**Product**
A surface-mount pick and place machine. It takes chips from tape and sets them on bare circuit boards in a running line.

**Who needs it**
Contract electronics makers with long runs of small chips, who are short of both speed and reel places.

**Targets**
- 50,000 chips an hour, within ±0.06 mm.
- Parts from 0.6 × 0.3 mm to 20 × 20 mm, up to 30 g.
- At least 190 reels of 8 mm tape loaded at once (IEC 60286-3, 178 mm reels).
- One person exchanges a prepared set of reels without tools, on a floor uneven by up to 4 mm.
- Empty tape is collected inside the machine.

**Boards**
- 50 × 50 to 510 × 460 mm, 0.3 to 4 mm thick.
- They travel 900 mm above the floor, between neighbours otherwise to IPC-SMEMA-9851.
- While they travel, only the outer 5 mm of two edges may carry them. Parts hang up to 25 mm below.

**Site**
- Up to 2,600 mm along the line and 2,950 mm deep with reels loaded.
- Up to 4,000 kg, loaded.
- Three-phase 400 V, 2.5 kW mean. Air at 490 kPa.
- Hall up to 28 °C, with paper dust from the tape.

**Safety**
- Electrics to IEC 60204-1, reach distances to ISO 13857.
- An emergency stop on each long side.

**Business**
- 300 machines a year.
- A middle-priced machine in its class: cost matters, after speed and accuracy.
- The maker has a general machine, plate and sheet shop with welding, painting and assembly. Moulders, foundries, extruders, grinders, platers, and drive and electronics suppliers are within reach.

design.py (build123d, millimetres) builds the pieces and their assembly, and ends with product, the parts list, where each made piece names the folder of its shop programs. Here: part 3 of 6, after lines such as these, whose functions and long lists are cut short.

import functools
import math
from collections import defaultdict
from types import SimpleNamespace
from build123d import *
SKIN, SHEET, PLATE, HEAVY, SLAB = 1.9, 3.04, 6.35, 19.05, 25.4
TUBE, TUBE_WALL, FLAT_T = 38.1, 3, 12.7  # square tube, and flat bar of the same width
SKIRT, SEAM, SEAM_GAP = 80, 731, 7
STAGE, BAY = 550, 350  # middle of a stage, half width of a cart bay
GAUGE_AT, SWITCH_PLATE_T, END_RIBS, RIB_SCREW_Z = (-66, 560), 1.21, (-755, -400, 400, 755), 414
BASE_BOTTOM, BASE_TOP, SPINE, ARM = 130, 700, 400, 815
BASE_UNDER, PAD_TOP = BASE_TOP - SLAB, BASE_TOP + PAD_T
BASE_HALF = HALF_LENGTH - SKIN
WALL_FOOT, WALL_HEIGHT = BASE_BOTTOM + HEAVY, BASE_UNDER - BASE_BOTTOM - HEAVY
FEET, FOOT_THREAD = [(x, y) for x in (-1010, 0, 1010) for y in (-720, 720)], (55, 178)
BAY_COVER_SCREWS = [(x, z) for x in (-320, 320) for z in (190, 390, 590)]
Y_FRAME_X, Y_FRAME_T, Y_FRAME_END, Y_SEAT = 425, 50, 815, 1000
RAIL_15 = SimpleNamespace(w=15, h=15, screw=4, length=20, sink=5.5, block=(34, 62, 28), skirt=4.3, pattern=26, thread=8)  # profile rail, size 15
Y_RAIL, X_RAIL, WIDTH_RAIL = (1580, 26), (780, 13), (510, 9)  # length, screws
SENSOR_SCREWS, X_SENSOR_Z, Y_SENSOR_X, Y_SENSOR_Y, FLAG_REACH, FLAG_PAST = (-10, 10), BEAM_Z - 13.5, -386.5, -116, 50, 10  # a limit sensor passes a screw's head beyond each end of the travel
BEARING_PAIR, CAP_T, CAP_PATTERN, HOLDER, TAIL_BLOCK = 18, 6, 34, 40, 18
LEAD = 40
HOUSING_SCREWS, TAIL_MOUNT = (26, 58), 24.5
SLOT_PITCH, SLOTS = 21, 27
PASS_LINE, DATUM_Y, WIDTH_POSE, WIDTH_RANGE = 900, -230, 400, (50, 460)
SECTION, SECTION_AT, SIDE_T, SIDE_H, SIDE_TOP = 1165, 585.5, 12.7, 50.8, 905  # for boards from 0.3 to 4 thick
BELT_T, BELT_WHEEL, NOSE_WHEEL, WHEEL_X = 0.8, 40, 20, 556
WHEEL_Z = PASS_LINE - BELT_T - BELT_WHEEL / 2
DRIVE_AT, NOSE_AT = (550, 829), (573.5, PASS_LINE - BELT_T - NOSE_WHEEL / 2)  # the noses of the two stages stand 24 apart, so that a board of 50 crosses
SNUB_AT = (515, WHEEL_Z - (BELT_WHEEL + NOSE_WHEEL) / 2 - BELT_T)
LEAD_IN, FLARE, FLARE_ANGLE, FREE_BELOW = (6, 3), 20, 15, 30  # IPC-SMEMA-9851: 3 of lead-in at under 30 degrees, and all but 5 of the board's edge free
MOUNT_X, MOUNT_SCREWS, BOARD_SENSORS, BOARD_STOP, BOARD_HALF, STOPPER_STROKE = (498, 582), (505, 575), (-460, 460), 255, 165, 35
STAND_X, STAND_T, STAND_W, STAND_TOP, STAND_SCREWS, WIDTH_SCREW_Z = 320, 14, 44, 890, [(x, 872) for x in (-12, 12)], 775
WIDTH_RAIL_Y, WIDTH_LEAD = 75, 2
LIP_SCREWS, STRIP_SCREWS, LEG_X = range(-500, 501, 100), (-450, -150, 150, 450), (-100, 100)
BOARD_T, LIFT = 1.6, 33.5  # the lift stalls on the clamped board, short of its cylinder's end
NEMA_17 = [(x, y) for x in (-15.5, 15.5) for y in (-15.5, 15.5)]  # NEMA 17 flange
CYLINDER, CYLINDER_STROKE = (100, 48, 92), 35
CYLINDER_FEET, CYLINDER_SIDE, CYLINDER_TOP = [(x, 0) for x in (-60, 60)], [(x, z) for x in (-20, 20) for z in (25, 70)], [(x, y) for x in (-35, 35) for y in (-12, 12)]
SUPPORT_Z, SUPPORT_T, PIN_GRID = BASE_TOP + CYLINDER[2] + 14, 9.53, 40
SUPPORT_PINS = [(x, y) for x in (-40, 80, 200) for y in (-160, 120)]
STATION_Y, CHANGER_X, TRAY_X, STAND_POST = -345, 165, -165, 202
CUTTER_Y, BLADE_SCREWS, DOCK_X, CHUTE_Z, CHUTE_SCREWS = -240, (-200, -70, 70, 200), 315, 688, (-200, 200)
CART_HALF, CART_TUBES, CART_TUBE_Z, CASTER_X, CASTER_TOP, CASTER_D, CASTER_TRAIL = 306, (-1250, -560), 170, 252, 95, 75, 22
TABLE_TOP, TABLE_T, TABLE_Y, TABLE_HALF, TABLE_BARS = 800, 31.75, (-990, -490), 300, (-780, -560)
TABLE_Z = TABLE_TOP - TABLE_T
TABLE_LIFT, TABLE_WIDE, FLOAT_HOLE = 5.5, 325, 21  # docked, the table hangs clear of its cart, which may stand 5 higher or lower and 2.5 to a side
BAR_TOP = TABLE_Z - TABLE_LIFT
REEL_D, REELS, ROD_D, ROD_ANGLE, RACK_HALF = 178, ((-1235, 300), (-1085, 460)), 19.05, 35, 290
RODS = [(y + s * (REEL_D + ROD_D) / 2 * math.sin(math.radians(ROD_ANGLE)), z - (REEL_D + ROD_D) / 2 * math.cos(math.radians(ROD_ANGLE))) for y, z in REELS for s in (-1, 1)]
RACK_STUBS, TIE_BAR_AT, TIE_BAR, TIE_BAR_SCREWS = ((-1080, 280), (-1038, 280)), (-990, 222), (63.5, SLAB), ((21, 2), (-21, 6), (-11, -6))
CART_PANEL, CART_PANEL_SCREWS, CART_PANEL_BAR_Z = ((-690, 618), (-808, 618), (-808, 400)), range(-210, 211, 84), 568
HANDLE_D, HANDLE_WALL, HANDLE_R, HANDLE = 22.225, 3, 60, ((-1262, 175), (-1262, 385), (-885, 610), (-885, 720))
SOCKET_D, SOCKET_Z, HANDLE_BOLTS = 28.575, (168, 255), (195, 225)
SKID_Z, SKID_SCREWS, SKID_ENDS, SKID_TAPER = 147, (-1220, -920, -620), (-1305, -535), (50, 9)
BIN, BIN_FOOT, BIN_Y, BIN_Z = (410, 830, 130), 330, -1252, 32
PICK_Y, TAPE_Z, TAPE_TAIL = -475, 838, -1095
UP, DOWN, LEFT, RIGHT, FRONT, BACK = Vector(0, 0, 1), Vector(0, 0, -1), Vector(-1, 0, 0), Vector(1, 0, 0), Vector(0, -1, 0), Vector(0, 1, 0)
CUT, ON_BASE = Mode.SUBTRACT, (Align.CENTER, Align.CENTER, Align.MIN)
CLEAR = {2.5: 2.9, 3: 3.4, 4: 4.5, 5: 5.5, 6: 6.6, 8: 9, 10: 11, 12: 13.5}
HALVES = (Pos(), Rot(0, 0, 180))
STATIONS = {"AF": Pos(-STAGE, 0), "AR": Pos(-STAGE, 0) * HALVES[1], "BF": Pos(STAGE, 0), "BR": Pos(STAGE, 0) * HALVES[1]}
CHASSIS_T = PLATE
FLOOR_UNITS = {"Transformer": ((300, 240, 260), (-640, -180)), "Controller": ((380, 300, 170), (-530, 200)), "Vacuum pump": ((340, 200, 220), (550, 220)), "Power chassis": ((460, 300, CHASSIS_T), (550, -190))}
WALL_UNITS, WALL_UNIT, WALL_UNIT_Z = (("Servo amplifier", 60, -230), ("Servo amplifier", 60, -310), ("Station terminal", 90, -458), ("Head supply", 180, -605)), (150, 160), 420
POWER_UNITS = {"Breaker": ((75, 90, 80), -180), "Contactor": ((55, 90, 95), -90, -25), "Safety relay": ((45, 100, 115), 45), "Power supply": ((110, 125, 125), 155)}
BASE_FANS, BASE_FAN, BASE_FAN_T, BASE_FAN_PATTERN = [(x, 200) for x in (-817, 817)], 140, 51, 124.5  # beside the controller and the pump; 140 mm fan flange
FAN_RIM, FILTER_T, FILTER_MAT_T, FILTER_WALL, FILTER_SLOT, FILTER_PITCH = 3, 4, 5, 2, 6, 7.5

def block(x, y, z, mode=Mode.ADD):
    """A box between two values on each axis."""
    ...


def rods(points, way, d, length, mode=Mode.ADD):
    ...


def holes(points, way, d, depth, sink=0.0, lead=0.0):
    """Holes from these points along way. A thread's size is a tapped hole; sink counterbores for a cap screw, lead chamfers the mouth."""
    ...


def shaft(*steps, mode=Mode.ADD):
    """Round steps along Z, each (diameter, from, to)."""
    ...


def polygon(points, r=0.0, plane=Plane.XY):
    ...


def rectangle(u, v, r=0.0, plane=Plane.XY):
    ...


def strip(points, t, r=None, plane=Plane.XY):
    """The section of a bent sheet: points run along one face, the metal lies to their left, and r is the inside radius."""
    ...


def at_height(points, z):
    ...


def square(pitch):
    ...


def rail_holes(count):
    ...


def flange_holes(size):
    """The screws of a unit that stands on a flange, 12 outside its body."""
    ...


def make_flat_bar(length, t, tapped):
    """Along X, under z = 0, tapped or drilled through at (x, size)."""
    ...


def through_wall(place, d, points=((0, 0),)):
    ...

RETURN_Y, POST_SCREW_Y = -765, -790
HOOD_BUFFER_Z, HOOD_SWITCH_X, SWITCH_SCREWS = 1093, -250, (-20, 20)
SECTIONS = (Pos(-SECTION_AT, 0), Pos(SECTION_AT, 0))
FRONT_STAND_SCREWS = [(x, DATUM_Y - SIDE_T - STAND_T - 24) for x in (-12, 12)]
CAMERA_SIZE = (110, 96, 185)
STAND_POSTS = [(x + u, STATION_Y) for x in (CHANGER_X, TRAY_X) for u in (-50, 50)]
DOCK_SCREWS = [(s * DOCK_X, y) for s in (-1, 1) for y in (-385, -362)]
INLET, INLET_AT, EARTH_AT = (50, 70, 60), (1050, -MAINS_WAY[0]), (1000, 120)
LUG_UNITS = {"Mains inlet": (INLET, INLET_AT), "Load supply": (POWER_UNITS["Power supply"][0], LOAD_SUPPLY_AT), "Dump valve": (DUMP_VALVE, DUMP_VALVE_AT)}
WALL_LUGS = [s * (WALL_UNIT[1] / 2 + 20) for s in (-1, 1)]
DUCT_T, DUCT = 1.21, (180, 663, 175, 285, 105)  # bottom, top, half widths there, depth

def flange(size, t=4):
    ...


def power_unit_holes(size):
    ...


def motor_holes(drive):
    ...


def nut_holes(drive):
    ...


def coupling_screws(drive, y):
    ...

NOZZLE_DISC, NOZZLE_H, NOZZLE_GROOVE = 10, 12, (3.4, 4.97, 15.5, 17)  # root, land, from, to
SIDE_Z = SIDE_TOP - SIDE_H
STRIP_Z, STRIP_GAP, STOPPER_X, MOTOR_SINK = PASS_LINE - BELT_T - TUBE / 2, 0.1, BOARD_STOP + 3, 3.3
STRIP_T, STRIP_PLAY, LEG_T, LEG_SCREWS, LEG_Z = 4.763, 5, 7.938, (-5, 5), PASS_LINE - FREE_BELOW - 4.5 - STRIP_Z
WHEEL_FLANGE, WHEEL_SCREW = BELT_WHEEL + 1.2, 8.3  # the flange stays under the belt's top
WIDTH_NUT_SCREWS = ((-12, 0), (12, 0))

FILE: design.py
def make_width_nut():
    with BuildPart() as nut:
        with BuildSketch():
            SlotOverall(32, 18)
        extrude(amount=4)
        shaft((14, -12, 0))
        holes([(0, 0, 4)], DOWN, 8.1, 16)
        holes(at_height(WIDTH_NUT_SCREWS, 0), UP, CLEAR[3], 4)
    return nut.part


REAR_FOOT_Y = 38


def make_stand(rear):
    """An angle: the rail lies against its back, at y = 0, and its foot points to -Y."""
    z = PAD_TOP + rear * RAIL_15.block[2]
    with BuildPart() as stand:
        with BuildSketch(Plane.YZ) as section:
            Polygon((-60, 0), (0, 0), (0, STAND_TOP - z), (-STAND_T, STAND_TOP - z), (-STAND_T, 12), (-60, 12), align=None)
            fillet(section.vertices().sort_by_distance((-STAND_T, 12, 0))[0], 6.5)
        extrude(amount=STAND_W / 2, both=True)
        holes([(x, 0, height - z) for x, height in STAND_SCREWS], FRONT, CLEAR[5], STAND_T)
        holes([(0, 0, WIDTH_SCREW_Z - z)], FRONT, 14.5 if rear else 22.5, STAND_T)
        if rear:
            holes([(x, 0, WIDTH_SCREW_Z - z) for x, _ in WIDTH_NUT_SCREWS], FRONT, 3, STAND_T)
            holes([(x, y - REAR_FOOT_Y, 12) for x, y in square(RAIL_15.pattern)], DOWN, CLEAR[4], 12)
        else:
            holes([(x, 0, WIDTH_SCREW_Z - z + v) for x, v in NEMA_17], FRONT, 3, STAND_T, sink=6)
            holes([(x, y - DATUM_Y + SIDE_T, 12) for x, y in FRONT_STAND_SCREWS], DOWN, CLEAR[6], 12)
    return stand.part


def make_board_sensor():
    """Under the rail, looking up."""
    with BuildPart() as sensor:
        block((-16, 16), (-SIDE_T, 0), (-4, 0))
        block((-5, 5), (-SIDE_T, 22), (-14, 0))
        holes([(x, -SIDE_T / 2, 0) for x in SENSOR_SCREWS], DOWN, CLEAR[4], 4)
        holes([(0, 16, 0)], DOWN, 6, 0.5)
    return sensor.part


STOPPER_Y, STOPPER_H = 18, 62


def make_stopper():
    with BuildPart() as body:
        block((-16, 16), (-SIDE_T, 0), (-4, 0))
        block((-16, 16), (0, 28), (-STOPPER_H, 0))
        holes([(x, -SIDE_T / 2, 0) for x in SENSOR_SCREWS], DOWN, CLEAR[4], 4)
        holes([(0, STOPPER_Y, 0)], DOWN, 6.06, 14)
        holes([(0, STOPPER_Y, -14)], DOWN, 10, STOPPER_STROKE + 6.2)
        holes([(-11, STOPPER_Y, 0)], DOWN, 6, 0.5)  # the sensor's window
    return body.part


def make_stopper_pin():
    piston = -14.1 - STOPPER_STROKE
    with BuildPart() as pin:
        shaft((9.94, piston - 6, piston), (6, piston, PASS_LINE - FREE_BELOW - SIDE_Z))
    return pin.part


def make_cylinder():
    w, d, h = CYLINDER
    with BuildPart() as body:
        block((-w / 2, w / 2), (-d / 2, d / 2), (0, h))
        block((-w / 2 - 20, w / 2 + 20), (-12, 12), (0, 8))
        holes([(x, 0, h) for x in (-36, 36)], DOWN, 16.1, h - 10)
        holes([(0, 0, h)], DOWN, 12.1, 20)
        holes([(0, 0, h - 20)], DOWN, 32, 10 + CYLINDER_STROKE + 0.2)
        holes(at_height(CYLINDER_FEET, 0), UP, CLEAR[6], 8)
        holes([(x, -d / 2, z) for x, z in CYLINDER_SIDE], BACK, CLEAR[6], d)
    return body.part


def make_cylinder_slide():
    w, d, h = CYLINDER
    with BuildPart() as slide:
        block((-w / 2, w / 2), (2 - d / 2, d / 2 - 2), (h + 2, h + 14))
        rods([(x, 0, h + 2) for x in (-36, 36)], DOWN, 16, h - 10)
        piston = h - 20.1 - CYLINDER_STROKE
        shaft((12, piston, h + 2), (31.9, piston - 10, piston))
        holes(at_height(CYLINDER_TOP, h + 14), DOWN, 6, 12)
    return slide.part


def make_support_plate():
    """A grid of tapped holes takes the pins that suit the board."""
    with BuildPart() as plate:
        extrude(rectangle((-240, 240), (DATUM_Y + 4, -DATUM_Y - 4), 10), SUPPORT_T)
        holes([(x * PIN_GRID, y * PIN_GRID, 0) for x in range(-5, 6) for y in range(-5, 6) if abs(x) > 1 or y], UP, 5, SUPPORT_T)
        holes(at_height(CYLINDER_TOP, 0), UP, CLEAR[6], SUPPORT_T)
    return plate.part


def make_support_pin():
    high = SIDE_TOP - BOARD_T - LIFT - SUPPORT_Z - SUPPORT_T
    with BuildPart() as pin:
        revolve(polygon([(0, -8), (1.9, -8), (2.5, -7.4), (2.5, 0), (7, 0), (7, 30), (1.5, high - 3), (1.5, high), (0, high)], plane=Plane.XZ), Axis.Z)
    return pin.part


def make_workpiece():
    with BuildPart() as board:
        extrude(rectangle((-BOARD_HALF, BOARD_HALF), (0.2, WIDTH_POSE - 0.2), 3), BOARD_T)
    return board.part


# Between conveyor and feeders
def make_part_camera():
    w, d, h = CAMERA_SIZE
    with BuildPart() as camera:
        flange(CAMERA_SIZE, 8)
        block((-w / 2, w / 2), (-d / 2, d / 2), (0, h))
        with BuildSketch(Plane.XY.offset(h - 30)):
            RegularPolygon(24, 8, major_radius=False, rotation=22.5)
        with BuildSketch(Plane.XY.offset(h)):
            RegularPolygon(44, 8, major_radius=False, rotation=22.5)
        loft(mode=CUT)
        holes([(0, 0, h - 30)], DOWN, 40, 10)
        holes(at_height(flange_holes(CAMERA_SIZE), 0), UP, CLEAR[6], 8)
    return camera.part


NESTS, NEST_SLIDE, NEST_DEPTH, NEST_SEAT, KEEPER_T = [((i - 1.5) * SLOT_PITCH, y) for y in (-26, 0, 26) for i in range(4)], 7, 2.5, 0.6, 1.52
SPARE_NOZZLES = ["Fine nozzle"] * 8 + ["Wide nozzle"] * 2  # two nests stay free for the exchange


def nest_slots(width):
    with BuildSketch() as slots:
        with Locations(NESTS):
            SlotCenterToCenter(NEST_SLIDE, width, rotation=90)
    return slots.sketch


def make_nozzle_changer():
    """Spare nozzles hang by their discs, at the head's pitch, each in a shallow seat at the narrow end of its keyhole."""
    with BuildPart() as changer:
        extrude(rectangle((-58, 58), (-45, 45), 5), 12)
        extrude(nest_slots(7.5), 12, mode=CUT)
        extrude(Pos(0, 0, 12 - NEST_DEPTH) * nest_slots(15), NEST_DEPTH, mode=CUT)
        holes([(x, y + NEST_SLIDE / 2, 12 - NEST_DEPTH) for x, y in NESTS], DOWN, 14.5, NEST_SEAT)
        holes([(x, 0, 12) for x in (-50, 50)], DOWN, CLEAR[6], 12)
    return changer.part


def make_nozzle_keeper():
    """The head sets a nozzle into the wide end of a keyhole, slides it under the narrow end, and lifts the holder off it."""
    with BuildPart() as keeper:
        extrude(rectangle((-58, 58), (-45, 45), 5), KEEPER_T)
        extrude(nest_slots(9.6), KEEPER_T, mode=CUT)
        holes([(x, y - NEST_SLIDE / 2, 0) for x, y in NESTS], UP, 14.6, KEEPER_T)
        holes([(x, 0, 0) for x in (-50, 50)], UP, CLEAR[6], KEEPER_T)
    return keeper.part


def make_reject_tray():
    with BuildPart() as tray:
        extrude(rectangle((-58, 58), (-45, 45), 5), 12)
        extrude(rectangle((-40, 40), (-40, 40), 10, Plane.XY.offset(3)), 9, mode=CUT)
        holes([(x, 0, 12) for x in (-50, 50)], DOWN, 6, 12, sink=6.5)
    return tray.part


CUTTER_Z, BLADE_T = BASE_UNDER - SHEET - CYLINDER[1] / 2, 6  # a spacer keeps the blade 3.6 under the base; both blades are ground flat
HOLDER_Y, HOLDER_BAR = CUTTER_Y - CYLINDER[2] - 14, (25.4, 34.925)
CUT_Z, FIXED_EDGE, FIXED_HALF, MOVING_HALF, RAKE = CUTTER_Z + HOLDER_BAR[1] / 2 + BLADE_T, -412, 330, 284, 15
SHEAR_GAP, SHIM, BACK_SCREWS, FIXED_SCREW_Y = 0.05, 1, (-270, -90, 90, 270), FIXED_EDGE - 36
HORN_X, HORN, GIB_H, GIB_SCREWS, CHUTE_T = (290, 306), 57, 16, (FIXED_SCREW_Y, FIXED_SCREW_Y + 20), 1.52


def make_blade_holder():
    w, h = HOLDER_BAR
    with BuildPart() as holder:
        block((-230, 230), (-w / 2, w / 2), (-h / 2, h / 2))
        holes([(x, -w / 2, z) for x, z in CYLINDER_TOP], BACK, CLEAR[6], w)
        holes([(x, 0, -h / 2) for x in BLADE_SCREWS], UP, CLEAR[5], h)
    return holder.part


def make_cutter_spacer():
    with BuildPart() as spacer:
        extrude(rectangle((-CYLINDER[0] / 2, CYLINDER[0] / 2), (-CYLINDER[2], 0), 4), SHEET)
        holes([(x, -z, 0) for x, z in CYLINDER_SIDE], UP, CLEAR[6], SHEET)
    return spacer.part


def edged_plate(half, width, rake=0):
    """The edge lies on the flat face, z = 0, with a 60 degree bevel. Its middle lies back by rake, so that it shears two tapes at a time."""
    bevel = polygon([(rake, 0), (rake + BLADE_T / math.tan(math.radians(60)), BLADE_T), (-1, BLADE_T), (-1, 0)], plane=Plane.YZ)
    block((-half, half), (0, width), (0, BLADE_T))
    for side in (-1, 1):
        extrude(bevel, math.hypot(half, rake), dir=(side * half, -rake, 0), mode=CUT)


def make_moving_blade():
    """Its two horns never leave the fixed blade's underside, so the edges can neither clash nor gape."""
    with BuildPart() as blade:
        edged_plate(MOVING_HALF, 52, RAKE)
        for side in (-1, 1):
            block((side * MOVING_HALF, side * HORN_X[1]), (14, 52), (0, BLADE_T))
            extrude(rectangle([side * x for x in HORN_X], (-HORN, 30), 5), BLADE_T)
        holes([(x, 42, 0) for x in BLADE_SCREWS], UP, 5, BLADE_T)
    return blade.part


def make_fixed_blade():
    with BuildPart() as blade:
        edged_plate(FIXED_HALF, 46)
        screws = [(x, FIXED_SCREW_Y) for x in BACK_SCREWS] + [(s * DOCK_X, y) for s in (-1, 1) for y in GIB_SCREWS]
        holes([(x, FIXED_EDGE - y, 0) for x, y in screws], UP, CLEAR[6], BLADE_T)
    return blade.part


def make_blade_gib():
    """Holds a horn up against the fixed blade; its step is the blade's thickness and the shear gap deep."""
    middle = sum(GIB_SCREWS) / 2
    with BuildPart() as gib:
        extrude(rectangle((HORN_X[0] - DOCK_X, 14), (-19, 19), 2), GIB_H, dir=DOWN)
        block((HORN_X[0] - DOCK_X, HORN_X[1] + 1 - DOCK_X), (-19, 19), (-BLADE_T - SHEAR_GAP, 0), CUT)
        holes([(0, y - middle, 0) for y in GIB_SCREWS], DOWN, CLEAR[6], GIB_H)
    return gib.part


def make_blade_back():
    """Keeps the fixed blade from being forced up."""
    with BuildPart() as back:
        block((17 - DOCK_X, DOCK_X - 17), (-SLAB / 2, SLAB / 2), (0, SLAB))
        holes([(x, 0, 0) for x in BACK_SCREWS], UP, 6, 19)
    return back.part


def make_cutter_guard():
    """Shuts the way from the front over the duct, and leaves the tape a throat 15 wide and 140 deep."""
    front, back = -SPINE - SKIN - DUCT[4] - 3.5, FIXED_EDGE - 4.5
    with BuildPart() as guard:
        extrude(strip([(front, -26), (front, 0), (back, 0), (back, 128), (back - 7, 144)], CHUTE_T, plane=Plane.YZ), HORN_X[0] + 5, both=True)
        holes([(x, FIXED_SCREW_Y, 0) for x in BACK_SCREWS], UP, CLEAR[6], CHUTE_T)
    return guard.part


DOCK_PIN_Z, DOCK_FACE = TABLE_Z + TABLE_T / 2, -470
ROLLER_D, RAMP, DOCK_RAIL_SCREWS, CART_SWITCH_AT = 22, (-875, -820, 12), (-740, -630, -520), (-548, 725)
TABLE_ROLLERS = ((-810, DOCK_PIN_Z), (-525, DOCK_PIN_Z + 1))  # the pins lift the nose's rollers off the rails


def make_dock_rail():
    """Its ramp lifts the table off the cart, so that the pick height comes from the base and not from the floor."""
    top, (toe, knee, fall) = DOCK_PIN_Z - ROLLER_D / 2, RAMP
    with BuildPart() as rail:
        extrude(polygon([(-495, BASE_UNDER), (-495, top), (knee, top), (toe, top - fall), (toe, SEAM + 6), (RETURN_Y + 3, SEAM + 6), (RETURN_Y + 3, BASE_UNDER)], 4, Plane.YZ), HEAVY / 2, both=True)
        holes([(-HEAVY / 2, y, CHUTE_Z) for y in DOCK_RAIL_SCREWS], RIGHT, CLEAR[8], HEAVY)
        holes([(-HEAVY / 2, CART_SWITCH_AT[0] + y, CART_SWITCH_AT[1]) for y in SWITCH_SCREWS], RIGHT, 4, HEAVY)
    return rail.part


def make_dock_block():
    """Stands on the base at a side of the bay, holds the fixed blade below and the cart's clamp above."""
    low = CUT_Z + SHEAR_GAP + BLADE_T + SHIM - BASE_TOP
    with BuildPart() as dock:
        with BuildSketch(Plane.YZ) as section:
            Polygon((DOCK_FACE, low), (-SPINE - 8, low), (-SPINE - 8, 0), (-348, 0), (-348, 20), (-415, 20), (-415, 105), (DOCK_FACE, 105), align=None)
            fillet([section.vertices().sort_by_distance(p)[0] for p in ((-SPINE - 8, 0), (-415, 20))], 6.5)
        extrude(amount=15, both=True)
        holes([(0, y, 20) for x, y in DOCK_SCREWS if x > 0], DOWN, CLEAR[8], 20)
        holes([(0, y, low) for y in GIB_SCREWS], UP, 6, 18)
        holes([(0, DOCK_FACE, DOCK_PIN_Z - BASE_TOP)], BACK, 20, -415 - DOCK_FACE)
    return dock.part


def make_dock_clamp(play=0):
    """One clamp of a bay has play across the cart, so that the pins' pitch needn't be exact."""
    with BuildPart() as clamp:
        shaft((20, -30, 0), (28, 0, 20))
        holes([(x, 0, 20) for x in {-play, play}], DOWN, 12.05, 31, lead=3)
        if play:
            block((-play, play), (-6.025, 6.025), (-11, 20), CUT)
        shaft((16, 6, 9))  # collet
        holes([(0, 0, 6)], UP, 11, 3)
    return clamp.part


def make_tape_chute():
    """Turns the empty tape down from the feeders' noses to the cutter."""
    with BuildPart() as chute:
        extrude(strip([(-SPINE, BASE_UNDER + 2), (-SPINE, 865), (-SPINE - 12, 892)], CHUTE_T, plane=Plane.YZ), 295, both=True)
        holes([(x, -SPINE, CHUTE_Z) for x in CHUTE_SCREWS], FRONT, CLEAR[5], CHUTE_T)
    return chute.part

# Carts
def make_cart_side():
    with BuildPart() as side:
        extrude(polygon([(-1308, 125), (-530, 125), (-530, BAR_TOP - 2), (-810, BAR_TOP - 2), (-810, 505), (-1190, 238), (-1308, 238)], 8, Plane.YZ), PLATE / 2, both=True)
        extrude(rectangle((-760, -580), (280, 660), 30, Plane.YZ), PLATE, both=True, mode=CUT)
        holes([(-PLATE / 2, y, SKID_Z) for y in SKID_SCREWS] + [(-PLATE / 2, HANDLE[0][0], z) for z in HANDLE_BOLTS], RIGHT, 6, PLATE)
        holes([(-PLATE / 2, y, z) for y, z in (RODS[0], *RACK_STUBS)], RIGHT, CLEAR[6], PLATE)
        holes([(-PLATE / 2, TIE_BAR_AT[0] + y, TIE_BAR_AT[1] + z) for y, z in TIE_BAR_SCREWS], RIGHT, CLEAR[5], PLATE)
    return side.part


TABLE_SCREWS = (-262.5, 262.5)


def make_table_bar():
    return make_flat_bar(2 * CART_HALF, HEAVY, [(x, FLOAT_HOLE) for x in TABLE_SCREWS])


def make_tie_bar():
    w, h = TIE_BAR
    with BuildPart() as bar:
        block((-CART_HALF, CART_HALF), (-w / 2, w / 2), (-h / 2, h / 2))
        for s in (-1, 1):
            holes([(s * CART_HALF, y, z) for y, z in TIE_BAR_SCREWS], LEFT * s, 5, 16)
    return bar.part


def make_cart_panel():
    with BuildPart() as panel:
        extrude(strip(CART_PANEL, SKIN, plane=Plane.YZ), CART_HALF - 2, both=True)
        with BuildSketch(Plane.XZ.offset(-CART_PANEL[1][0])):
            with Locations([(x + SLOT_PITCH / 2, 593) for x in SLOT_X[:-1]]):
                SlotOverall(28, 6, rotation=90)
        extrude(amount=-SKIN, mode=CUT)
        holes([(x, CART_PANEL[1][0], CART_PANEL_BAR_Z) for x in CART_PANEL_SCREWS], BACK, CLEAR[4], SKIN)
    return panel.part


def make_panel_bar():
    with BuildPart() as bar:
        block((-CART_HALF, CART_HALF), (0, FLAT_T), (-HEAVY / 2, HEAVY / 2))
        holes([(x, 0, 0) for x in CART_PANEL_SCREWS], BACK, 4, FLAT_T)
    return bar.part


def make_caster_block():
    with BuildPart() as caster_block:
        block((-15.875, 15.875), (-15.875, 15.875), (0, CART_TUBE_Z - CASTER_TOP))
        holes([(0, 0, 0)], UP, 12, 32)
    return caster_block.part


def make_caster():
    with BuildPart() as fork:
        shaft((12, CASTER_TOP, CASTER_TOP + 22), (24, CASTER_TOP - 5, CASTER_TOP), (52, CASTER_TOP - 17, CASTER_TOP - 5))
        for x in (-19, 16.5):
            extrude(polygon([(-22, CASTER_TOP - 12), (-CASTER_TRAIL - 13, 30), (-CASTER_TRAIL + 8, 25), (18, CASTER_TOP - 12)], 4, Plane.YZ.offset(x)), 2.5, dir=RIGHT)
        rods([(-23, -CASTER_TRAIL, CASTER_D / 2)], RIGHT, 10, 46)
        block((19, 21.5), (-CASTER_TRAIL - 32, -CASTER_TRAIL), (42, 52))  # brake pedal
        block((19, 21.5), (-CASTER_TRAIL - 8, -CASTER_TRAIL + 8), (32, 52))
    return fork.part


def make_caster_wheel():
    with BuildPart() as wheel:
        shaft((CASTER_D, -14, 14))
        fillet(wheel.edges().filter_by(GeomType.CIRCLE), 6)
        for way in (UP, DOWN):
            holes([way * -14], way, 48, 4)
        shaft((20, -16.2, 16.2))
        holes([(0, 0, -17)], UP, 10.1, 34)
    return wheel.part


def make_bin_tray():
    """Its sides lean in with the bin's, so that the casters swivel all round."""
    side = [(BIN_FOOT / 2 + 9, BIN_Z - SKIN), (BIN[0] / 2 + 8, CART_TUBE_Z - 20), (BIN[0] / 2 + 8, CART_TUBE_Z)]
    with BuildPart() as tray:
        extrude(strip([(-x, z) for x, z in side[::-1]] + side, SKIN, plane=Plane.XZ.offset(-CART_TUBES[0] + 8)), CART_TUBES[1] - CART_TUBES[0] + 16, dir=BACK)
    return tray.part


BIN_WALL = 3


@functools.cache
def bin_body(wall=0.0, past=0.0):
    w, length, h = BIN
    slope = (w - BIN_FOOT) / 2 / h
    with BuildPart() as body:
        with BuildSketch(Plane.XY.offset(h + past)):
            RectangleRounded(w + 2 * slope * past - 2.1 * wall, length + 2 * slope * past - 2.1 * wall, 52 + slope * past - 1.05 * wall)
        extrude(amount=h + past - wall, dir=DOWN, taper=math.degrees(math.atan(slope)))
        fillet(body.faces().sort_by(Axis.Z)[0].edges(), 9 - wall)
    return body.part


def make_waste_bin():
    with BuildPart() as waste_bin:
        add(bin_body())
        add(bin_body(BIN_WALL, 2), mode=CUT)
        for x in (-48, 48):
            through_wall(BIN_FRONT * Pos(x, 0), CLEAR[4])
    return waste_bin.part


BIN_FRONT = Location(Plane(origin=(0, (BIN[0] - BIN_FOOT) / 4 - BIN[1] / 2, BIN[2] / 2), x_dir=RIGHT, z_dir=(0, -BIN[2], -(BIN[0] - BIN_FOOT) / 2)))


def make_bin_handle():
    with BuildPart() as handle:
        extrude(rectangle((-58, 58), (-15, 15), 8), 16)
        extrude(rectangle((-40, 40), (-16, 9), 5, Plane.XY.offset(2)), 11, mode=CUT)
        holes([(x, 0, 0) for x in (-48, 48)], UP, 4, 10)
    return handle.part


def make_skid():
    # The taper of its nose finds the guides from 11 to a side
    half, (tail, nose), (long, deep) = FLAT_T / 2, SKID_ENDS, SKID_TAPER
    with BuildPart() as skid:
        extrude(polygon([(half, tail), (half, nose), (deep - half, nose), (-half, nose - long), (-half, tail)]), TUBE / 2, both=True)
        holes([(-6.35, y, 0) for y in SKID_SCREWS], RIGHT, 6, 12.7, sink=7)
    return skid.part


def make_handle_socket():
    with BuildPart() as socket:
        shaft((SOCKET_D, 0, SOCKET_Z[1] - SOCKET_Z[0]))
        holes([(0, 0, 0)], UP, SOCKET_D - 2 * TUBE_WALL, SOCKET_Z[1] - SOCKET_Z[0])
        holes([(-SOCKET_D / 2, 0, z - SOCKET_Z[0]) for z in HANDLE_BOLTS], RIGHT, CLEAR[6], SOCKET_D)
    return socket.part


def make_cart_handle():
    with BuildPart() as handle:
        with BuildLine(Plane.YZ):
            FilletPolyline(*HANDLE, radius=HANDLE_R)
        with BuildSketch(Plane.XY.offset(HANDLE[0][1])):
            with Locations((0, HANDLE[0][0])):
                Circle(HANDLE_D / 2)
                Circle(HANDLE_D / 2 - HANDLE_WALL, mode=CUT)
        sweep()
        holes([(-HANDLE_D / 2, HANDLE[0][0], z) for z in HANDLE_BOLTS], RIGHT, CLEAR[6], HANDLE_D)
    return handle.part


def make_handle_grip():
    with BuildPart() as grip:
        shaft((28, -70, 4), *((32, z, z + 6) for z in range(-70, 0, 11)))
        holes([(0, 0, 0)], DOWN, HANDLE_D - 0.7, 70)
    return grip.part


def make_tube_plug():
    with BuildPart() as plug:
        shaft((22, -3, 0), (HANDLE_D - 2 * HANDLE_WALL + 0.06, 0, 12))
        holes([(0, 0, 12)], DOWN, 12.5, 12)
    return plug.part


def make_rack_cheek():
    with BuildPart() as cheek:
        extrude(polygon([(-1200, 211), (-1140, 211), (-1008, 262), (-1008, 398), (-1160, 398), (-1200, 260)], 8, Plane.YZ), SHEET / 2, both=True)
        holes([(-SHEET / 2, y, z) for y, z in (*RODS[1:], *RACK_STUBS)], RIGHT, CLEAR[6], SHEET)
    return cheek.part


def make_bar_post(length, d=ROD_D, thread=6):
    with BuildPart() as bar:
        shaft((d, 0, length))
        holes([(0, 0, 0)], UP, thread, 3.5 * thread)
        holes([(0, 0, length)], DOWN, thread, 3.5 * thread)
    return bar.part


SLOT_X, SLOT_W, SLOT_DEPTH = [(k - (SLOTS - 1) / 2) * SLOT_PITCH for k in range(SLOTS)], 8, 6


def make_feeder_table():
    side = [(TABLE_HALF, TABLE_Y[0]), (TABLE_HALF, -850), (TABLE_WIDE, -828), (TABLE_WIDE, TABLE_Y[1])]
    with BuildPart() as table:
        with BuildSketch() as plan:
            add(polygon(side + [(-x, y) for x, y in side[::-1]]))
            fillet(plan.vertices().filter_by_position(Axis.Y, TABLE_Y[0], -800), 10)
        extrude(amount=TABLE_T)
        with Locations([(x, sum(TABLE_Y) / 2, TABLE_T) for x in SLOT_X]):
            Box(SLOT_W, TABLE_Y[1] - TABLE_Y[0], 2 * SLOT_DEPTH, mode=CUT)
        block((-TABLE_HALF, TABLE_HALF), (LATCH_Y - 0.05, LATCH_Y + 14), (0, 2), CUT)
        holes([(x, y, 0) for x in TABLE_SCREWS for y in TABLE_BARS], UP, 12, 23)
        for s in (-1, 1):
            holes([(s * TABLE_WIDE, y, z - TABLE_Z) for y, z in TABLE_ROLLERS], LEFT * s, 8, 20)
        holes([(s * DOCK_X, TABLE_Y[1], TABLE_T / 2) for s in (-1, 1)], FRONT, 8, 20)
        holes(at_height(BUS_SCREWS, 0), UP, 4, 16)
    return table.part


LATCH_Y, BUS_Y, BUS_DROP = TABLE_Y[0] + 50, TABLE_Y[0] + 50, 33
BUS_SCREWS = [(s * (TABLE_HALF - 7), BUS_Y + y) for s in (-1, 1) for y in (-30, 30)]


def make_dock_pin():
    with BuildPart() as pin:
        shaft((8, -12, 0), (12, 0, 17))
        with Locations((0, 0, 17)):
            Cone(6, 2.5, 11, align=ON_BASE)
        shaft((13, 10.5, 14.05), mode=CUT)
        shaft((10.9, 10.5, 14.05))
    return pin.part


def make_bus_rail():
    """Under the table's edge: each feeder's contacts enter a socket as it latches."""
    with BuildPart() as rail:
        block((-TABLE_HALF, TABLE_HALF), (TABLE_Y[0], BUS_Y + 40), (-BUS_DROP, 0))
        block((14 - TABLE_HALF, TABLE_HALF - 14), (TABLE_Y[0], BUS_Y + 40), (-6.5, 0), CUT)
        with Locations([(x, TABLE_Y[0], -20) for x in SLOT_X]):
            Box(10, 8, 14, mode=CUT)
        holes(at_height(BUS_SCREWS, 0), DOWN, CLEAR[4], BUS_DROP)
    return rail.part


FEEDER_W, LANE, SPROCKET_D, SPROCKET_Y = 20.4, SLOT_PITCH / 4, 62, -470
PICK_Z = PASS_LINE - 0.5
SPROCKET_Z = PICK_Z - 1 - SPROCKET_D / 2
TAPE_MOTOR = (12, 33, 80)  # diameter, and its ends from the sprockets' axis
TAPE_MOTORS = [Pos(x, SPROCKET_Y, SPROCKET_Z) * Rot(90 + fan, 0, 0) for x, fan in ((-0.3, 10), (0.3, 45))]  # fanned apart, so that two lanes fit one slot


def make_feeder(hollow=False):
    """Its tongue runs in a slot of the table, and its latch snaps into a groove under the table's edge. hollow leaves room for sprockets and motors."""
    top, edge = TABLE_TOP, TABLE_Y[0]
    latch = [(LATCH_Y, TABLE_Z), (LATCH_Y, TABLE_Z + 0.7), (LATCH_Y + 8, TABLE_Z - 1.5), (LATCH_Y + 8, TABLE_Z - 4)]
    side = [(-432, 850), (-445, top), (edge, top), (edge, TABLE_Z), *latch, (edge, TABLE_Z - 4), (edge, 735), (edge - 14, 735), (edge - 30, 810), (TAPE_TAIL, 822), (TAPE_TAIL, TAPE_Z - 0.6),
            (-1015, TAPE_Z - 0.6), (-1015, 846), (-850, 846), (-810, 928), (-770, 928), (-735, 912), (-600, PICK_Z), (-445, PICK_Z), (-432, 888)]
    with BuildPart() as feeder:
        extrude(polygon(side, plane=Plane.YZ), FEEDER_W / 2, both=True)
        extrude(polygon([(-1015, 846), (-850, 846), (-810, 928), (-1015, 928)], plane=Plane.YZ), FEEDER_W / 2 - 1, both=True)  # film box
        block((-2, 2), (-1015, -1008), (852, 922), CUT)
        block((0.05 - SLOT_W / 2, SLOT_W / 2 - 0.05), (edge, TABLE_Y[1]), (top - SLOT_DEPTH + 1, top))
        for lane in (-LANE, LANE):
            rods([(lane - 4, y, z) for y, z in ((-765, 938), (-742, 918))], RIGHT, 18, 8)  # film rollers
            block((lane - 2, lane + 2), (-770, -760), (920, 938))
            block((lane - 2.5, lane + 2.5), (PICK_Y - 12, PICK_Y + 12), (PICK_Z - 4, PICK_Z), CUT)  # pick window
        if hollow:
            holes([(-LANE - 1.5, SPROCKET_Y, SPROCKET_Z)], RIGHT, SPROCKET_D + 1, 2 * LANE + 3)
            d, _, far = TAPE_MOTOR
            with Locations([place * Pos(0, 0, SPROCKET_D / 2 - 2) for place in TAPE_MOTORS]):
                Cylinder(d / 2, far - SPROCKET_D / 2 + 2, align=ON_BASE, mode=CUT)
            rods([(-FEEDER_W / 2, SPROCKET_Y, SPROCKET_Z)], RIGHT, 6, FEEDER_W)
    return feeder.part


def make_sprocket():
    with BuildPart() as sprocket:
        revolve(polygon([(3.05, -1.4), (SPROCKET_D / 2, -1.4), (SPROCKET_D / 2, 1.4), (22, 1.4), (22, 2.6), (17, 3.1), (3.05, 3.1)], plane=Plane.XZ), Axis.Z)
    return sprocket.part


def make_feeder_motor():
    """Gear motor and bevel pinion, along Z from the sprockets' axis."""
    d, near, far = TAPE_MOTOR
    with BuildPart() as motor:
        revolve(polygon([(0, 17), (1.8, 17), (2.3, 22), (1.2, 22), (1.2, near), (d / 2, near), (d / 2, far), (0, far)], plane=Plane.XZ), Axis.Z)
    return motor.part


def make_feeder_lever():
    with BuildPart() as lever:
        extrude(polygon([(TABLE_Y[0] - 30, 810), (TAPE_TAIL, 822), (TAPE_TAIL - 24, 800), (TAPE_TAIL - 34, 764), (TAPE_TAIL - 22, 762), (TAPE_TAIL - 6, 800), (TABLE_Y[0] - 30, 800)], plane=Plane.YZ), 7, both=True)
    return lever.part


def make_reel(y, z):
    """A reel to IEC 60286-3, with the tape that runs from it over the feeder's tail."""
    pack, bend = REEL_D / 2 - 6, (TAPE_TAIL - y, TAPE_Z - z - 40)
    run = math.atan2(bend[1], bend[0]) + math.acos((pack - 40.5) / math.hypot(*bend))
    at = lambda centre, r, angle: (centre[0] + r * math.cos(angle), centre[1] + r * math.sin(angle))
    over = [run + (math.pi / 2 - run) * k / 4 for k in range(5)]
    with BuildPart() as reel:
        rods([(x, 0, 0) for x in (-9.5, 6)], RIGHT, REEL_D, 3.5)
        rods([(-6, 0, 0)], RIGHT, 2 * pack, 12)
        holes([(-9.5, 0, 0)], RIGHT, 13, 19)
        tape = [at((0, 0), pack - 0.1, run), *(at(bend, 40.6, a) for a in over), (-1016 - y, bend[1] + 40.6), (-1016 - y, bend[1] + 39.6), *(at(bend, 39.6, a) for a in over[::-1]), at((0, 0), pack - 1.1, run)]
        extrude(polygon(tape, plane=Plane.YZ), 3.6, both=True)
    return reel.part


# Layout: where each copy stands, what it moves with, and the order of assembly
places, bodies = defaultdict(list), defaultdict(list, frame=[])
joins, joints, couples, loops, drives, springs, stops, followers, bends, tools, cables = ([] for _ in range(11))


class Bench:
    """Puts pieces together in its own coordinates, and writes down the steps."""

    def __init__(self, place, body, steps):
        self.place, self.body, self.steps = place, body, steps

    def at(self, place=Pos(), body=None):
        return Bench(self.place * place, body or self.body, self.steps)

    def aside(self):
        return Bench(self.place, self.body, [])

    def point(self, *p):
        return [round(v, 3) for v in (self.place * Pos(*p)).position]

    def way(self, v):
        return [round(a, 5) for a in (self.place * Pos(Vector(v))).position - self.place.position]

    def copy(self, piece, place=Pos(), body=None):
        places[piece].append(self.place * place)
        name = f"{piece}-{len(places[piece])}"
        bodies[body or self.body].append(name)
        return name

    def step(self, names, come=UP, travel=60, path=None, **words):
        self.steps.append({"put": names, **({"path": [self.way(move) for move in path]} if path else {"from": self.way(come), "travel": travel}), **words})
        return names

    def put(self, piece, place=Pos(), come=UP, travel=60, body=None, **words):
        return self.step([self.copy(piece, place, body)], come, travel, **words)[0]

    def put_all(self, piece, spots, come=UP, travel=60, body=None, **words):
        return self.step([self.copy(piece, place, body) for place in spots], come, travel, **words)

    def unit(self, parts, come=UP, travel=60):
        """The parts of one bought unit, each (piece, place, body)."""
        return self.step([self.copy(*part) for part in parts], come, travel)

    def take(self, group, name, come=UP, travel=60, **words):
        self.steps.append({"group": name, "steps": group.steps})
        self.step([f"@{name}"], come, travel, **words)

    def screws(self, size, points, way, head="Cap", sunk=10, lock=None, **words):
        """Screws whose heads bear at these points, driven along way. Cap screws and all that move get thread lock, which is kept away from ABS."""
        lock = head == "Cap" or self.body != "frame" if lock is None else lock
        return self.put_all(f"{head} screw {size}" + ", thread lock" * lock, [facing(p, -way) for p in points], -way, int(size.split("x")[1]) + 2 + sunk * (head == "Cap"), **words)

    def rail(self, axis, size, count, blocks, push):
        """A rail along Y with its blocks, each (y, body). The blocks are pushed along to reach the screws under them."""
        _, *names = self.unit([(f"{axis} rail",), *((f"{axis} block", Pos(0, y), body) for y, body in blocks)])
        shifts = {name: self.way(BACK * math.copysign(push, -y)) for name, (y, _) in zip(names, blocks)}
        for hidden in (False, True):
            spots = [(0, y, size.h - size.sink) for y in rail_holes(count) if hidden == any(abs(y - at) < size.block[1] / 2 + size.screw for at, _ in blocks)]
            self.screws(f"M{size.screw}x{size.length}", spots, DOWN, **({"aside": shifts} if hidden else {}))

    def joint(self, name, kind, on, at, axis, span=None, **words):
        joints.append({"name": name, "type": kind, "on": on, "moves": name, "at": self.point(*at), "axis": self.way(axis), **({"range": span} if span else {}), **words})

    def corners(self, *points):
        """Corners of a cable's way, fixed to this bench's body."""
        return [(self.body, Vector(self.point(*p))) for p in points]


def facing(origin, z, x=None):
    return Location(Plane(origin=origin, z_dir=z, **({"x_dir": x} if x else {})))


def join(how, first, *others):
    joins.extend([first, other, how] for other in others)


def drive(joint, motor, rated, peak, speed):
    drives.append({"joint": joint, "by": list(motor), "rated": rated, "peak": peak, "speed": speed, "brake": False})


def clinch(bench, sheet, points, way):
    """Presses M4 nuts into a sheet; they stand out along way."""
    join("press", sheet, *bench.put_all("Clinch nut M4", [facing(p, way) for p in points], way, 5))


def panel_unit(bench, piece, place, wall):
    name = bench.at(place).put(piece, travel=55)
    bench.at(place).put("Panel nut", Pos(0, 0, -wall - 6), DOWN, 40)
    return name


def build_base(machine):
    bottom, walls = machine.put("Base bottom", Pos(0, 0, BASE_BOTTOM)), []
    walls += machine.put_all("Bay wall", [place * Pos(-BAY - HEAVY / 2, 0, WALL_FOOT) for place in STATIONS.values()])
    walls += machine.put_all("Spine wall", [place * Pos(0, -SPINE, WALL_FOOT) for place in STATIONS.values()], travel=550)
    walls += machine.put_all("End rib", [half * Pos((BASE_HALF + STAGE + BAY + HEAVY) / 2, y, WALL_FOOT) for half in HALVES for y in END_RIBS], travel=550)
    walls += machine.put_all("Column rib", [Pos(0, y, WALL_FOOT) for y in END_RIBS[::3]], travel=550)
    join("weld", bottom, *walls)  # MAG fillets
    top = machine.put("Base top", Pos(0, 0, BASE_TOP))
    pads = machine.put_all("Frame pad", [place * Pos(-Y_FRAME_X, 0, BASE_TOP) * half for place in STATIONS.values() for half in HALVES])
    join("weld", top, *walls, *pads, *machine.put_all("Width pad", [place * Pos(s * STAND_X, 0, BASE_TOP) for place in SECTIONS for s in (-1, 1)]))
    for k, (x, y) in enumerate(FEET, 1):
        foot = machine.aside().at(Pos(x, y))
        foot.unit([("Foot",), ("Foot stud",)])
        foot.put("Nut M20", Pos(0, 0, BASE_BOTTOM - 18), travel=70)
        machine.take(foot, f"foot {k}", DOWN)


def build_electrics(machine):
    for name, (size, (x, y)) in FLOOR_UNITS.items():
        shelf, out = machine.at(Pos(x, y, WALL_FOOT)), math.copysign(1, y)
        unit = shelf.aside()
        unit.put(name)
        if name == "Power chassis":
            for part, (body, *spots) in POWER_UNITS.items():
                unit.put_all(part, [Pos(u, 0, CHASSIS_T) for u in spots])
                unit.screws("M4x8", [(u, v, CHASSIS_T + 3) for u in spots for _, v in power_unit_holes(body)], DOWN)
        shelf.take(unit, name, path=[(0, 0, 45), (0, out * 700, 0)])
        shelf.screws("M8x20", at_height(flange_holes(size), CHASSIS_T if name == "Power chassis" else 4), DOWN, path=[(0, 0, 300), (0, out * 700, 0)])
    for place in STATIONS.values():
        wall = machine.at(place * facing((-BAY - HEAVY, 0, WALL_UNIT_Z), LEFT, BACK))
        for piece, _, y in WALL_UNITS:
            wall.put(piece, Pos(y, 0), path=[(0, 0, 200)] if abs(wall.point(0, 0, 0)[0]) > STAGE else [(0, 0, 100), (-800, 0, 0)])
            wall.screws("M5x12", [(y, v, 3) for v in WALL_LUGS], DOWN, path=[(0, 0, 170), (-800, 0, 0)] if abs(wall.point(0, 0, 0)[0]) < STAGE else None)
    for name, (size, (x, y)) in LUG_UNITS.items():
        shelf, inside = machine.at(Pos(x, y, WALL_FOOT)), abs(abs(x) - STAGE) < BAY
        shelf.put(name, path=[(0, 0, 45), (0, -700, 0)] if inside else None)
        shelf.screws("M4x12", at_height(power_unit_holes(size), 3), DOWN, path=[(0, 0, 300), (0, -700, 0)] if inside else None)
    machine.put("Earth lug", Pos(*EARTH_AT, WALL_FOOT))
    machine.screws("M6x12", [(*EARTH_AT, WALL_FOOT + 1)], DOWN, lock=False)


def build_cooling(machine):
    """Two fans blow filtered air up into the base. It leaves by the bay covers, the cutters and the cable ways over the amplifiers, and so keeps the tape's dust out."""
    screws = square(BASE_FAN_PATTERN)
    for x, y in BASE_FANS:
        fan, under = machine.at(Pos(x, y, WALL_FOOT + BASE_FAN_T)), machine.at(facing((x, y, BASE_BOTTOM), DOWN, RIGHT))
        way_in = [(0, 0, 240), (math.copysign(BASE_FAN, -x), 0, 0), (0, 700, 0)]
        fan.put("Base fan", Rot(180, 0, 0), path=way_in)
        fan.screws("M4x60", at_height(screws, 0), DOWN, path=way_in)
        under.unit([("Filter guard",), ("Filter mat", Pos(0, 0, FILTER_T + FILTER_MAT_T)), ("Filter cap", Pos(0, 0, FILTER_T))], travel=20)
        under.screws("M4x12", at_height(screws, FILTER_T), DOWN, "Button")


def build_cylinder(bench, name, stroke=CYLINDER_STROKE):
    """A guided cylinder at 490 kPa, as a driven slide."""
    pair = bench.unit([("Guided cylinder",), ("Cylinder slide", Pos(), name)], travel=130)
    bench.joint(name, "slide", "frame", (0, 0, CYLINDER[2]), UP, [0, stroke])
    drive(name, pair, 390, 390, 100)
    return bench.at(body=name)


def build_conveyor_side(side, tag, end, plate):
    """One rail with its belt and clamp, in coordinates whose +Y points at the board."""
    rail, clamp = side.aside(), side.aside().at(Pos(0, STRIP_GAP, STRIP_Z), f"{tag} clamp")
    rail.put("Left conveyor rail" if end > 0 else "Right conveyor rail", Pos(0, 0, SIDE_Z))
    hand = HALVES[end < 0]
    axle = lambda x, z: rail.at(facing((end * x, 0, z), BACK, RIGHT))
    rail.put("Motor mount", Pos(0, -SIDE_T / 2, SIDE_Z) * hand, DOWN)
    rail.screws("M5x60", [(end * x, -SIDE_T / 2, SIDE_Z - SIDE_H) for x in MOUNT_SCREWS], UP)
    hub = axle(*DRIVE_AT)
    motor = hub.unit([("Belt motor", Pos(0, 0, -SIDE_T)), ("Belt motor rotor", Pos(0, 0, -SIDE_T), f"{tag} belt")], DOWN)
    hub.screws("M3x14", at_height(NEMA_17, -MOTOR_SINK), DOWN)
    belt = rail.put("Board belt", Pos(0, 2.5) * hand * Location(Plane.XZ), BACK)
    belt_strip = clamp.put("Belt strip", Pos(0, STRIP_T / 2) * hand)
    legs = clamp.put_all("Clamp leg", [Pos(x, STRIP_T) for x in LEG_X], BACK)
    clamp.screws("M4x12", [(x + u, STRIP_T + LEG_T, LEG_Z) for x in LEG_X for u in LEG_SCREWS], FRONT, "Button")
    rail.take(clamp, f"{tag} strip", BACK)
    rail.put_all("Strip screw", [facing((x, STRIP_GAP, STRIP_Z), FRONT) for x in STRIP_SCREWS], FRONT, 20, clamp.body)
    clamp.joint(clamp.body, "slide", side.body, (0, STRIP_T / 2, 0), UP, [0, STRIP_PLAY])
    followers.append({"joint": clamp.body, "between": [legs[0], plate], "toward": -1})
    bends.append([belt, belt_strip])
    wheel = hub.put("Belt wheel", Pos(0, 0, 0.3), body=f"{tag} belt")
    hub.put("Set screw M3x4", facing((0, 6, 0.3 + WHEEL_SCREW), BACK), BACK, 8, f"{tag} belt")
    hub.joint(f"{tag} belt", "hinge", side.body, (0, 0, 3), UP)
    for role, piece, spot in (("idler", "Idler", (-WHEEL_X, WHEEL_Z)), ("nose", "Small idler", NOSE_AT), ("snub", "Small idler", SNUB_AT)):
        _, idler = axle(*spot).unit([(f"{piece} stud",), (f"{piece} wheel", Pos(), f"{tag} {role}")])
        axle(*spot).joint(f"{tag} {role}", "hinge", side.body, (0, 0, 2), UP)
        couples.append({"follows": f"{tag} {role}", "drive": f"{tag} belt", "between": [idler, wheel], "belt": belt, "crossed": role == "snub"})
    drive(f"{tag} belt", motor, 0.3, 0.4, 1200)
    rail.put("Board lip", Pos(0, 0, SIDE_TOP))
    rail.screws("M4x10", [(x, -SIDE_T / 2, SIDE_TOP + SHEET) for x in LIP_SCREWS], DOWN, "Button", lock=True)
    if side.body == "frame":
        name, seat = f"{tag[0]} stopper", rail.at(Pos(STOPPER_X, 0, SIDE_Z))
        drive(name, seat.unit([("Board stopper",), ("Stopper pin", Pos(0, STOPPER_Y), name)], DOWN), 38, 38, 200)
        seat.joint(name, "slide", "frame", (0, STOPPER_Y, -7), UP, [0, STOPPER_STROKE])
        rail.put_all("Board sensor", [Pos(x, 0, SIDE_Z) for x in BOARD_SENSORS], DOWN)
        rail.screws("M4x12", [(x + u, -SIDE_T / 2, SIDE_Z - 4) for x in (*BOARD_SENSORS, STOPPER_X) for u in SENSOR_SCREWS], UP, "Button")
    side.take(rail, f"{tag} rail", travel=80)
    side.screws("M5x25", [(s * STAND_X + x, -SIDE_T - STAND_T, z) for s in (-1, 1) for x, z in STAND_SCREWS], BACK)


def build_conveyor(section, tag, end):
    width = f"{tag} width"
    lift = build_cylinder(section.at(Pos(0, 0, BASE_TOP)), f"{tag} lift", LIFT).at(Pos(0, 0, -BASE_TOP))
    section.screws("M6x20", at_height(CYLINDER_FEET, BASE_TOP + 8), DOWN)
    plate = lift.put("Support plate", Pos(0, 0, SUPPORT_Z))
    lift.screws("M6x20", at_height(CYLINDER_TOP, SUPPORT_Z + SUPPORT_T), DOWN, "Button")  # low heads, which pass under the rear rail
    lift.put_all("Support pin", [Pos(x, y, SUPPORT_Z + SUPPORT_T) for x, y in SUPPORT_PINS])
    front, rear = section.at(Pos(0, DATUM_Y)), section.at(Pos(0, DATUM_Y + WIDTH_POSE) * HALVES[1], width)
    for s in (-1, 1):
        x, screw, block_y = s * STAND_X, f"{tag} width screw {(s + 3) // 2}", DATUM_Y + WIDTH_POSE + SIDE_T + REAR_FOOT_Y
        section.at(Pos(x, WIDTH_RAIL_Y, PAD_TOP)).rail("Width", RAIL_15, WIDTH_RAIL[1], [(block_y - WIDTH_RAIL_Y, width)], 150)
        front.put("Front stand", Pos(x, -SIDE_T, PAD_TOP))
        section.screws("M6x25", [(x + u, y, PAD_TOP + 12) for u, y in FRONT_STAND_SCREWS], DOWN)
        rear.put("Rear stand", Pos(-x, -SIDE_T, PAD_TOP + RAIL_15.block[2]))
        rear.screws("M4x18", [(u - x, v - SIDE_T - REAR_FOOT_Y, PAD_TOP + RAIL_15.block[2] + 12) for u, v in square(RAIL_15.pattern)], DOWN)
        axis, nut_z = front.at(facing((x, -SIDE_T - STAND_T, WIDTH_SCREW_Z), BACK, RIGHT)), WIDTH_POSE + 2 * (SIDE_T + STAND_T)
        motor = axis.unit([("Width motor",), ("Width screw", Pos(), screw)], DOWN, 560)
        axis.screws("M3x12", at_height(NEMA_17, STAND_T - 6), DOWN)
        nut = axis.put("Width nut", Pos(0, 0, nut_z), travel=110, body=width)
        axis.at(body=width).screws("M3x12", at_height(WIDTH_NUT_SCREWS, nut_z + 4), DOWN)
        axis.joint(screw, "hinge", "frame", (0, 0, 0), UP)
        couples.append({"follows": screw, "drive": width, "ratio": -360 / WIDTH_LEAD, "between": [motor[1], nut], "unit": True})
    section.joint(width, "slide", "frame", (STAND_X, block_y, PAD_TOP + 10), BACK, [w - WIDTH_POSE for w in WIDTH_RANGE])
    drive(width, motor, 300, 400, 20)
    build_conveyor_side(front, f"{tag} front", end, plate)
    build_conveyor_side(rear, f"{tag} rear", -end, plate)
    section.put("Circuit board", Pos(0, DATUM_Y, PASS_LINE), LEFT * end, SECTION, f"{tag} board")
    ahead = {"after": {"B board": 2 * SECTION}} if tag == "A" else {}
    section.joint(f"{tag} board", "slide", f"{tag} front clamp", (0, DATUM_Y, PASS_LINE), RIGHT, [0, 2 * SECTION], loose=True, **ahead)  # it lies on both belts, and rises with their strips


def fit_nozzle(bench, piece):
    nozzle, ring = bench.put(piece), bench.put("Nozzle O-ring", Pos(0, 0, sum(NOZZLE_GROOVE[2:]) / 2), travel=6)
    join("press", ring, nozzle)  # stretched into its groove
    if piece == "Fine nozzle":
        join("glue", nozzle, bench.put("Ceramic tip", come=DOWN, travel=8))
    return nozzle, ring

def build_station(station, tag):
    """Camera, nozzle changer, reject tray, tape cutter and cart dock."""
    station.put("Part camera", Pos(0, STATION_Y, BASE_TOP))
    station.screws("M6x20", [(x, STATION_Y + y, BASE_TOP + 8) for x, y in flange_holes(CAMERA_SIZE)], DOWN)
    station.put_all("Post stud", [Pos(x, y, BASE_TOP + 15) for x, y in STAND_POSTS])
    station.put_all("Station post", [Pos(x, y, BASE_TOP) for x, y in STAND_POSTS])
    changer = station.at(Pos(CHANGER_X, STATION_Y, BASE_TOP + STAND_POST))
    nests = changer.put("Nozzle changer")
    for k, (piece, (x, y)) in enumerate(zip(SPARE_NOZZLES, NESTS), 1):
        spare = changer.aside().at(Pos(x, y + NEST_SLIDE / 2, 12 - NEST_DEPTH - NEST_SEAT - NOZZLE_DISC))
        join("rests", fit_nozzle(spare, piece)[0], nests)
        changer.take(spare, f"{tag} spare nozzle {k}", travel=20)
    changer.put("Nozzle keeper", Pos(0, 0, 12))
    changer.screws("M6x25", [(x, 0, 12 + KEEPER_T) for x in (-50, 50)], DOWN, "Button", lock=True)
    station.put("Reject tray", Pos(TRAY_X, STATION_Y, BASE_TOP + STAND_POST))
    station.screws("M6x20", at_height(STAND_POSTS[2:], BASE_TOP + STAND_POST + 5.5), DOWN)
    cutter = station.aside()
    moving = build_cylinder(cutter.at(facing((0, CUTTER_Y, CUTTER_Z), FRONT, RIGHT)), f"{tag} cutter")
    knife = cutter.at(Pos(0, HOLDER_Y - HOLDER_BAR[0] / 2, CUTTER_Z), moving.body)
    knife.put("Blade holder", come=FRONT)
    knife.screws("M6x35", [(x, -HOLDER_BAR[0] / 2, z) for x, z in CYLINDER_TOP], BACK)
    knife.put("Moving blade", Pos(0, -42, CUT_Z - CUTTER_Z) * Rot(0, 180, 0))
    knife.screws("M5x40", [(x, 0, -HOLDER_BAR[1] / 2) for x in BLADE_SCREWS], UP)
    cutter.put("Cutter spacer", Pos(0, CUTTER_Y, BASE_UNDER - SHEET))
    station.take(cutter, f"{tag} cutter set", FRONT, 260)
    station.screws("M6x65", [(x, CUTTER_Y - z, CUTTER_Z - CYLINDER[1] / 2) for x, z in CYLINDER_SIDE], UP, path=[(0, 0, -130), (0, -400, 0)])
    station.put("Tape chute", come=FRONT)
    station.screws("M5x10", [(x, -SPINE - CHUTE_T, CHUTE_Z) for x in CHUTE_SCREWS], BACK, "Button")
    cover = station.aside().at(Pos(0, -SPINE))
    join("weld", cover.put("Bay cover"), cover.put("Duct deflector", Pos(0, -SKIN), FRONT), cover.put("Waste duct", Pos(0, -SKIN), FRONT))
    station.take(cover, f"{tag} bay cover", path=[(0, -25, 0), (0, 0, -10), (0, -100, 0)])
    station.screws("M5x12", [(x, -SPINE - SKIN, z) for x, z in BAY_COVER_SCREWS], BACK, "Button")
    station.put_all("Dock block", [Pos(s * DOCK_X, 0, BASE_TOP) for s in (-1, 1)])
    station.screws("M8x35", at_height(DOCK_SCREWS, BASE_TOP + 20), DOWN)
    shear, gib_screws = station.at(Pos(0, 0, CUT_Z + SHEAR_GAP)), [(s * DOCK_X, y) for s in (-1, 1) for y in GIB_SCREWS]
    anvil = shear.aside()
    anvil.put("Fixed blade", Pos(0, FIXED_EDGE) * HALVES[1])
    anvil.put("Cutter guard", Pos(0, 0, BLADE_T))
    anvil.put("Blade back", Pos(0, FIXED_SCREW_Y, BLADE_T + CHUTE_T))
    anvil.screws("M6x20", [(x, FIXED_SCREW_Y, 0) for x in BACK_SCREWS], UP)
    anvil.put_all("Blade shim", [Pos(x, y, BLADE_T) for x, y in gib_screws])
    shear.take(anvil, f"{tag} fixed blade", FRONT, 100)
    shear.put_all("Blade gib", [Pos(s * DOCK_X, sum(GIB_SCREWS) / 2) * HALVES[s < 0] for s in (-1, 1)], DOWN, 30)
    shear.screws("M6x35", at_height(gib_screws, -GIB_H), UP)
    for s in (-1, 1):
        station.put("Dock rail", Pos(s * (BAY - HEAVY / 2), 0), LEFT * s, 20)
        station.screws("M8x35", [(s * (BAY - HEAVY), y, CHUTE_Z) for y in DOCK_RAIL_SCREWS], RIGHT * s)
    seat = station.at(facing((HEAVY - BAY, *CART_SWITCH_AT), RIGHT, BACK))
    seat.put("Cart switch")
    seat.screws("M4x12", [(x, 0, 5) for x in SWITCH_SCREWS], DOWN, "Button", lock=True)
    return [station.put(piece, facing((s * DOCK_X, DOCK_FACE, DOCK_PIN_Z), FRONT, RIGHT), FRONT) for s, piece in ((-1, "Dock clamp"), (1, "Floating dock clamp"))]


def build_drive(bench, axis, size, name, nut_z):
    """Motor, coupling, fixed bearings, ball screw, nut holder and floating bearing, built aside and screwed to their seat."""
    rotor, set_ = f"{name} screw", bench.aside()
    set_.put(f"{axis} motor housing")
    set_.unit([("Thrust bearing outer ring", Pos(0, 0, size.housing - BEARING_PAIR)), ("Thrust bearing inner ring", Pos(0, 0, size.housing - BEARING_PAIR), rotor)])
    set_.put("Bearing cap", Pos(0, 0, size.housing))
    set_.screws("M4x14", at_height(square(CAP_PATTERN), size.housing + CAP_T), DOWN)
    spindle = set_.aside()
    screw, nut = spindle.unit([(f"{axis} ball screw", Pos(), rotor), (f"{axis} ball nut", Pos(0, 0, nut_z), name)])
    spindle.put(f"{axis} nut holder", Pos(0, 0, nut_z), DOWN, nut_z + 30, name)
    spindle.at(body=name).screws(f"M{size.bolt}x20", at_height(nut_holes(size), nut_z + HOLDER + 10), DOWN)
    set_.take(spindle, f"{name} spindle", travel=70)
    set_.put("Lock nut", Pos(0, 0, size.housing - BEARING_PAIR - 10), DOWN, 60, rotor)
    hubs = set_.aside().at(body=rotor)
    coupling = hubs.put(f"{axis} coupling")
    hubs.screws(f"M{size.clamp}x{2 * size.clamp + 4}", coupling_screws(size, 3), FRONT)
    set_.take(hubs, f"{name} coupling", DOWN)
    motor = set_.unit([(f"{axis} motor",), (f"{axis} motor rotor", Pos(), rotor)], DOWN)
    set_.screws(f"M{size.bolt}x20", at_height(motor_holes(size), -8), UP)
    tail = set_.unit([("Tail bearing outer ring", Pos(0, 0, size.tail + 4)), ("Tail bearing inner ring", Pos(0, 0, size.tail + 4), rotor)])
    set_.put(f"{axis} tail block", Pos(0, 0, size.tail))
    join("press", screw, tail[1])
    join("clamp", coupling, screw, motor[1])
    bench.take(set_, f"{name} drive", path=[(0, 110, 0)] if axis == "X" else [(0, 10, 0), (-200, 0, 0)])
    bench.screws(f"M{size.bolt}x{size.grip + 10 + 2 * (size.bolt - 5)}", [(s * size.mount, size.grip - size.seat, z) for s in (-1, 1) for z in HOUSING_SCREWS], FRONT, sunk=size.half + size.seat - size.grip)
    bench.screws("M5x40", [(s * TAIL_MOUNT, 30 - size.seat, size.tail + TAIL_BLOCK / 2) for s in (-1, 1)], FRONT, sunk=size.seat - 8)
    bench.joint(rotor, "hinge", bench.body, (0, 0, size.housing - BEARING_PAIR / 2), UP)
    couples.append({"follows": rotor, "drive": name, "ratio": -360 / LEAD, "between": [screw, nut], "unit": True})
    return motor
